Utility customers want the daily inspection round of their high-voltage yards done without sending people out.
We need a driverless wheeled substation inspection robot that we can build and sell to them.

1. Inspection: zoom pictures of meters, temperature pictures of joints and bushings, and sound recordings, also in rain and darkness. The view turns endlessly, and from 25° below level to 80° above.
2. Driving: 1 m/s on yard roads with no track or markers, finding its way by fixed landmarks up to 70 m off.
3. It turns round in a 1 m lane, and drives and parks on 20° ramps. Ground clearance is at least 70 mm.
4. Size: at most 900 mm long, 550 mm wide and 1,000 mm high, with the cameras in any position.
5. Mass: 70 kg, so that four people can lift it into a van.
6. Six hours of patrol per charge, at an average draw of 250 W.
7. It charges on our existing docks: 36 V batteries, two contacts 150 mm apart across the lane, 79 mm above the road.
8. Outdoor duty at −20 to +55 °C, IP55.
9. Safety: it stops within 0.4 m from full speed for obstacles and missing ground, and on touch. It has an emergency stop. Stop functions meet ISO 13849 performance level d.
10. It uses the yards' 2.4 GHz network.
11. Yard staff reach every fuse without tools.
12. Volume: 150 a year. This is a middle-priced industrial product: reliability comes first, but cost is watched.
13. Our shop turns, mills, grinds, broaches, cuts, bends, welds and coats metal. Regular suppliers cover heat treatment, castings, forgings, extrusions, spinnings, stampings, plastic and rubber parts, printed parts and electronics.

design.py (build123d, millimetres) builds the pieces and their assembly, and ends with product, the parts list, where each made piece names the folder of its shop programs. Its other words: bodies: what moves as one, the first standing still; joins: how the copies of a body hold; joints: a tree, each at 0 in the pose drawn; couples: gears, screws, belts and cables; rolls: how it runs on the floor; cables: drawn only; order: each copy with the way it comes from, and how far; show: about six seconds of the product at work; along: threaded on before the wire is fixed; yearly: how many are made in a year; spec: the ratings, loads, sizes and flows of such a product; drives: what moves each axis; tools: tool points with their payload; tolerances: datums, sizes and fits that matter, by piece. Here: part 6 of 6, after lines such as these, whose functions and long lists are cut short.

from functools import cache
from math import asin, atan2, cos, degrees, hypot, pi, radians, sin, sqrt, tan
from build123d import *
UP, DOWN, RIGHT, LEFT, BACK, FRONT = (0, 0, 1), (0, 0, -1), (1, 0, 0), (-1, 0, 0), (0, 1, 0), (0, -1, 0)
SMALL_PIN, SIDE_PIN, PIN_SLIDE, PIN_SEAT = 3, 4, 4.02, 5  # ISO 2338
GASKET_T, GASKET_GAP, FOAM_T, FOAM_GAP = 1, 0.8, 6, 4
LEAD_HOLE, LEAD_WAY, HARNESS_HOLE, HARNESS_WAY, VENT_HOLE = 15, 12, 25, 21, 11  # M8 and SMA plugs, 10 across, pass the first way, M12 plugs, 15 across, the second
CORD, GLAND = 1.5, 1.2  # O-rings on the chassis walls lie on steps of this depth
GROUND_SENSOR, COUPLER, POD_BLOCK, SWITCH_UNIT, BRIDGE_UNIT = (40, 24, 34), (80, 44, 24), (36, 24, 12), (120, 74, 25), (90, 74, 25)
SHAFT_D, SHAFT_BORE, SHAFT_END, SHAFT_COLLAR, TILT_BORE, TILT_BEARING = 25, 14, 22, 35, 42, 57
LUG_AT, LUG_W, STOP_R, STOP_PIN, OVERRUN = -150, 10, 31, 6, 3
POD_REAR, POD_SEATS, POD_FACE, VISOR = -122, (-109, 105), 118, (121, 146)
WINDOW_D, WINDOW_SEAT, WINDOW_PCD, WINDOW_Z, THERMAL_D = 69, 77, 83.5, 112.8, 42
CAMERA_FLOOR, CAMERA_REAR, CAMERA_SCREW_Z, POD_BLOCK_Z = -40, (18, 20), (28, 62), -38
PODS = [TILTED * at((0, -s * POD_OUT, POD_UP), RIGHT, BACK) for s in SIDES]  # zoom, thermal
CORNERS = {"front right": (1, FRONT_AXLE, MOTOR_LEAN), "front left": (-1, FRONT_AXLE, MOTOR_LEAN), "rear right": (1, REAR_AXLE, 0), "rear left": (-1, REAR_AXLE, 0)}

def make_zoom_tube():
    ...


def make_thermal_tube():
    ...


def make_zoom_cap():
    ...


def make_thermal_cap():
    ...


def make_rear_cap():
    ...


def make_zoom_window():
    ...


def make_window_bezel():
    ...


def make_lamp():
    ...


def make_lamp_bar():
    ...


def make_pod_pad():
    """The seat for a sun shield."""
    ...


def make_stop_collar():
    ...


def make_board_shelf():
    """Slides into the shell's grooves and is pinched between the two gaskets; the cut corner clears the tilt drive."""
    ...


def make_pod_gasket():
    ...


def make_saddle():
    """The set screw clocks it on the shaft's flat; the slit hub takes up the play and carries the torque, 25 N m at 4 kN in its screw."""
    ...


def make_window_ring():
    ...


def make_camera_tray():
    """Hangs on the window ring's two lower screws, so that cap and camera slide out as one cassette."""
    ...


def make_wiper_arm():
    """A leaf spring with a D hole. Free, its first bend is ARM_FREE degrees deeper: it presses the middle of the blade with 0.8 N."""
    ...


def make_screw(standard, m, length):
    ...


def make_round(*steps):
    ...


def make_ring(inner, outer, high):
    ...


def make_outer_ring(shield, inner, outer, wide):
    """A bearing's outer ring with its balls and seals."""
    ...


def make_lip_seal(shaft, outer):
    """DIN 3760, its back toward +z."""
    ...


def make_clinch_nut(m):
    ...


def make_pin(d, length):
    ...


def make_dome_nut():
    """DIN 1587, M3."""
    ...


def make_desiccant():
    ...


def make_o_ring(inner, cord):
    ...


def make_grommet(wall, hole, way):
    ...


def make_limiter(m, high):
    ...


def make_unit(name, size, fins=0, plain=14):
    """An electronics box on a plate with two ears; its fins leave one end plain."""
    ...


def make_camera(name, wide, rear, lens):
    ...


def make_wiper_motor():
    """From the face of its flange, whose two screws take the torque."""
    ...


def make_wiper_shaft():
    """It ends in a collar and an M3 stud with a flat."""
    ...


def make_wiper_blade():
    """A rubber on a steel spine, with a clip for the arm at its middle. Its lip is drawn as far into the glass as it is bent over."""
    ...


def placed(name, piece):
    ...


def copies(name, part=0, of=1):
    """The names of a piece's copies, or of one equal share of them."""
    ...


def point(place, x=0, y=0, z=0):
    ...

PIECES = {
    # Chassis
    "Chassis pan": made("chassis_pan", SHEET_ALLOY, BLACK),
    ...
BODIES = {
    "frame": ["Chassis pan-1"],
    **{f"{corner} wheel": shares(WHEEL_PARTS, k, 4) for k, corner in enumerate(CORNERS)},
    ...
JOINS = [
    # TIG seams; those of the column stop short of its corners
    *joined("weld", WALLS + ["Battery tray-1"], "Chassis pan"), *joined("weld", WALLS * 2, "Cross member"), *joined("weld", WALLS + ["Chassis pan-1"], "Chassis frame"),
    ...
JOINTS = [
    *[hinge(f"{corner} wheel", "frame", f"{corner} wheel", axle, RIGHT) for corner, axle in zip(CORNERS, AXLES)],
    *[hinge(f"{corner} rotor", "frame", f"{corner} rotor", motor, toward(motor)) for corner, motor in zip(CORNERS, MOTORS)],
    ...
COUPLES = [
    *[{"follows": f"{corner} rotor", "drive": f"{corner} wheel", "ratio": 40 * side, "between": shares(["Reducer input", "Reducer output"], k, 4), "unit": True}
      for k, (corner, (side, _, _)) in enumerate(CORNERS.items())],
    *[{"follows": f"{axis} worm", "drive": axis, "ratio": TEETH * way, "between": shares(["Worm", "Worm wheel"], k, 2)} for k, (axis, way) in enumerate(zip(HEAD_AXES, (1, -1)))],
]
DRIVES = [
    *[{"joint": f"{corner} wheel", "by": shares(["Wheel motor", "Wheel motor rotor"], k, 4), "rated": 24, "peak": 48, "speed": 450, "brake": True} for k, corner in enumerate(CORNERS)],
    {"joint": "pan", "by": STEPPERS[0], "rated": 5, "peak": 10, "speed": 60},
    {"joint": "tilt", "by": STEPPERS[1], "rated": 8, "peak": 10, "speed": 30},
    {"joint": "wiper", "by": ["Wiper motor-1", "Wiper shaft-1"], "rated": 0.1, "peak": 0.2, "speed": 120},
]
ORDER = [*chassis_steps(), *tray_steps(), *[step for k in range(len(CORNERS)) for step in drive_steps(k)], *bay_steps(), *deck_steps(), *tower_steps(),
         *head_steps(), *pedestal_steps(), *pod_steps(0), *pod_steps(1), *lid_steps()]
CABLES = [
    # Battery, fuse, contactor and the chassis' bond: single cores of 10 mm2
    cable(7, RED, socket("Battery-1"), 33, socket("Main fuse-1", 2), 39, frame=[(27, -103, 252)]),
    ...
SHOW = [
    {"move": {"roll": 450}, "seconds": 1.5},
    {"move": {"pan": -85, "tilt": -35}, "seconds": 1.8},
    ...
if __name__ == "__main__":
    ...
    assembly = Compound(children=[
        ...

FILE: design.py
        *placed("Tilt bearing outer", make_outer_ring(30.6, 37, TILT_BORE, 9)),  # Tilt bearing outer
        *placed("Support washer", make_ring(SHAFT_D + 0.1, 35, 2)),  # Support washer
        *placed("Tilt seal", make_lip_seal(SHAFT_D, 37)),  # Tilt seal
        *placed("V-ring", make_round((SHAFT_D - 1, 1.5), (29, 1.5), (32, -0.3), (33, 0), (31, 2), (33, 2), (31, 6), (SHAFT_D - 1, 6))),  # V-ring
        *placed("Stop collar", make_stop_collar()),  # Stop collar
        *placed("Stop pin", make_ring(0, STOP_PIN, 24)),  # Stop pin
        *placed("Board shelf", make_board_shelf()),  # Board shelf
        *placed("Zoom tube", make_zoom_tube()),  # Zoom tube
        *placed("Thermal tube", make_thermal_tube()),  # Thermal tube
        *placed("Saddle", make_saddle()),  # Saddle
        *placed("Saddle O-ring", make_o_ring(21.5, CORD)),  # Saddle O-ring
        *placed("Saddle dowel", make_pin(SMALL_PIN, 10)),  # Saddle dowel
        *placed("Saddle screw, thread lock", make_screw("ISO7380", 4, 12)),  # Saddle screw, thread lock
        *placed("Saddle set screw, thread lock", make_screw("ISO4026", 6, 20)),  # Saddle set screw, thread lock
        *placed("Saddle clamp screw, thread lock", make_screw("ISO4762", 5, 30)),  # Saddle clamp screw, thread lock
        *placed("Zoom cap", make_zoom_cap()),  # Zoom cap
        *placed("Thermal cap", make_thermal_cap()),  # Thermal cap
        *placed("Rear cap", make_rear_cap()),  # Rear cap
        *placed("Pod gasket", make_pod_gasket()),  # Pod gasket
        *placed("Pod limiter", make_limiter(3, GASKET_GAP)),  # Pod limiter
        *placed("Cap screw", make_screw("ISO4762", 3, 16)),  # Cap screw
        *placed("Window O-ring", make_o_ring(71, CORD)),  # Window O-ring
        *placed("Zoom window", make_zoom_window()),  # Zoom window
        *placed("Window bezel", make_window_bezel()),  # Window bezel
        *placed("Thermal window", make_ring(0, THERMAL_D + 8, 3)),  # Thermal window
        *placed("Window ring", make_window_ring()),  # Window ring
        *placed("Window heater", make_ring(54, 66, 0.5)),  # Window heater
        *placed("Desiccant", make_desiccant()),  # Desiccant
        *placed("Camera tray", make_camera_tray()),  # Camera tray
        *placed("Ring screw", make_screw("ISO4762", 3, 10)),  # Ring screw
        *placed("Zoom camera", make_camera("Zoom camera", 56, CAMERA_REAR[0], 48)),  # Zoom camera
        *placed("Thermal camera", make_camera("Thermal camera", 52, CAMERA_REAR[1], 44)),  # Thermal camera
        *placed("Camera screw", make_screw("ISO7380", 4, 8)),  # Camera screw
        *placed("Pod terminal block", make_unit("Pod terminal block", POD_BLOCK)),  # Pod terminal block
        *placed("Pod block nut", make_clinch_nut(4)),  # Pod block nut
        *placed("Pod block screw", make_screw("ISO7380", 4, 8)),  # Pod block screw
        *placed("Wiper motor", make_wiper_motor()),  # Wiper motor
        *placed("Wiper screw, thread lock", make_screw("ISO4762", 3, 10)),  # Wiper screw, thread lock
        *placed("Wiper shaft", make_wiper_shaft()),  # Wiper shaft
        *placed("Wiper arm", make_wiper_arm()),  # Wiper arm
        *placed("Wiper nut, thread lock", make_dome_nut()),  # Wiper nut, thread lock
        *placed("Wiper blade", make_wiper_blade()),  # Wiper blade
        *placed("Lamp", make_lamp()),  # Lamp
        *placed("Lamp bar", make_lamp_bar()),  # Lamp bar
        *placed("Lamp screw", make_screw("ISO10642", 4, 12)),  # Lamp screw
        *placed("Lamp bar screw, thread lock", make_screw("ISO7380", 4, 12)),  # Lamp bar screw, thread lock
        *placed("Pod grommet", make_grommet(6, LEAD_WAY, 3.5)),  # Pod grommet
        *placed("Pod pad", make_pod_pad()),  # Pod pad
        *placed("Pad screw, thread lock", make_screw("ISO10642", 3, 8)),  # Pad screw, thread lock
    ])

product = {
    "name": "Wheeled substation inspection robot",
    "yearly": 150,
    "pieces": PIECES,
    "bodies": BODIES,
    "joins": JOINS,
    "joints": JOINTS,
    "couples": COUPLES,
    "drives": DRIVES,
    "tools": [{"on": "Zoom window-1", "at": point(PODS[0], z=POD_FACE), "payload_kg": 0}],  # its payload is the cameras and lamp, 1.1 kg, which are among the pieces
    "rolls": {"along": list(BACK), "wheels": [[f"{corner} wheel", f"Tyre-{k + 1}"] for k, corner in enumerate(CORNERS)]},
    "cables": CABLES,
    "order": ORDER,
    "show": SHOW,
    # Dowel holes are reamed through both pieces, once pod, tower or pedestal is aligned or the worm's backlash is set; the pairs stay together.
    "tolerances": {"together": [["Saddle", "Zoom tube"], ["Saddle", "Thermal tube"], ["Worm bracket", "Pan housing"], ["Worm bracket", "Drive side plate"],
                                ["Upper plate", "Chassis frame"], ["Tower foot", "Deck bearer"], ["Pedestal foot", "Deck bearer"]]},
    "spec": {"grams": 70000, "volts": 36, "watts": 250, "run_hours": 6, "ip": 55, "use": "outdoor, vehicle", "celsius": [-20, 55],
             "hot": {heater: 40 for heater in copies("Window heater")}},
}
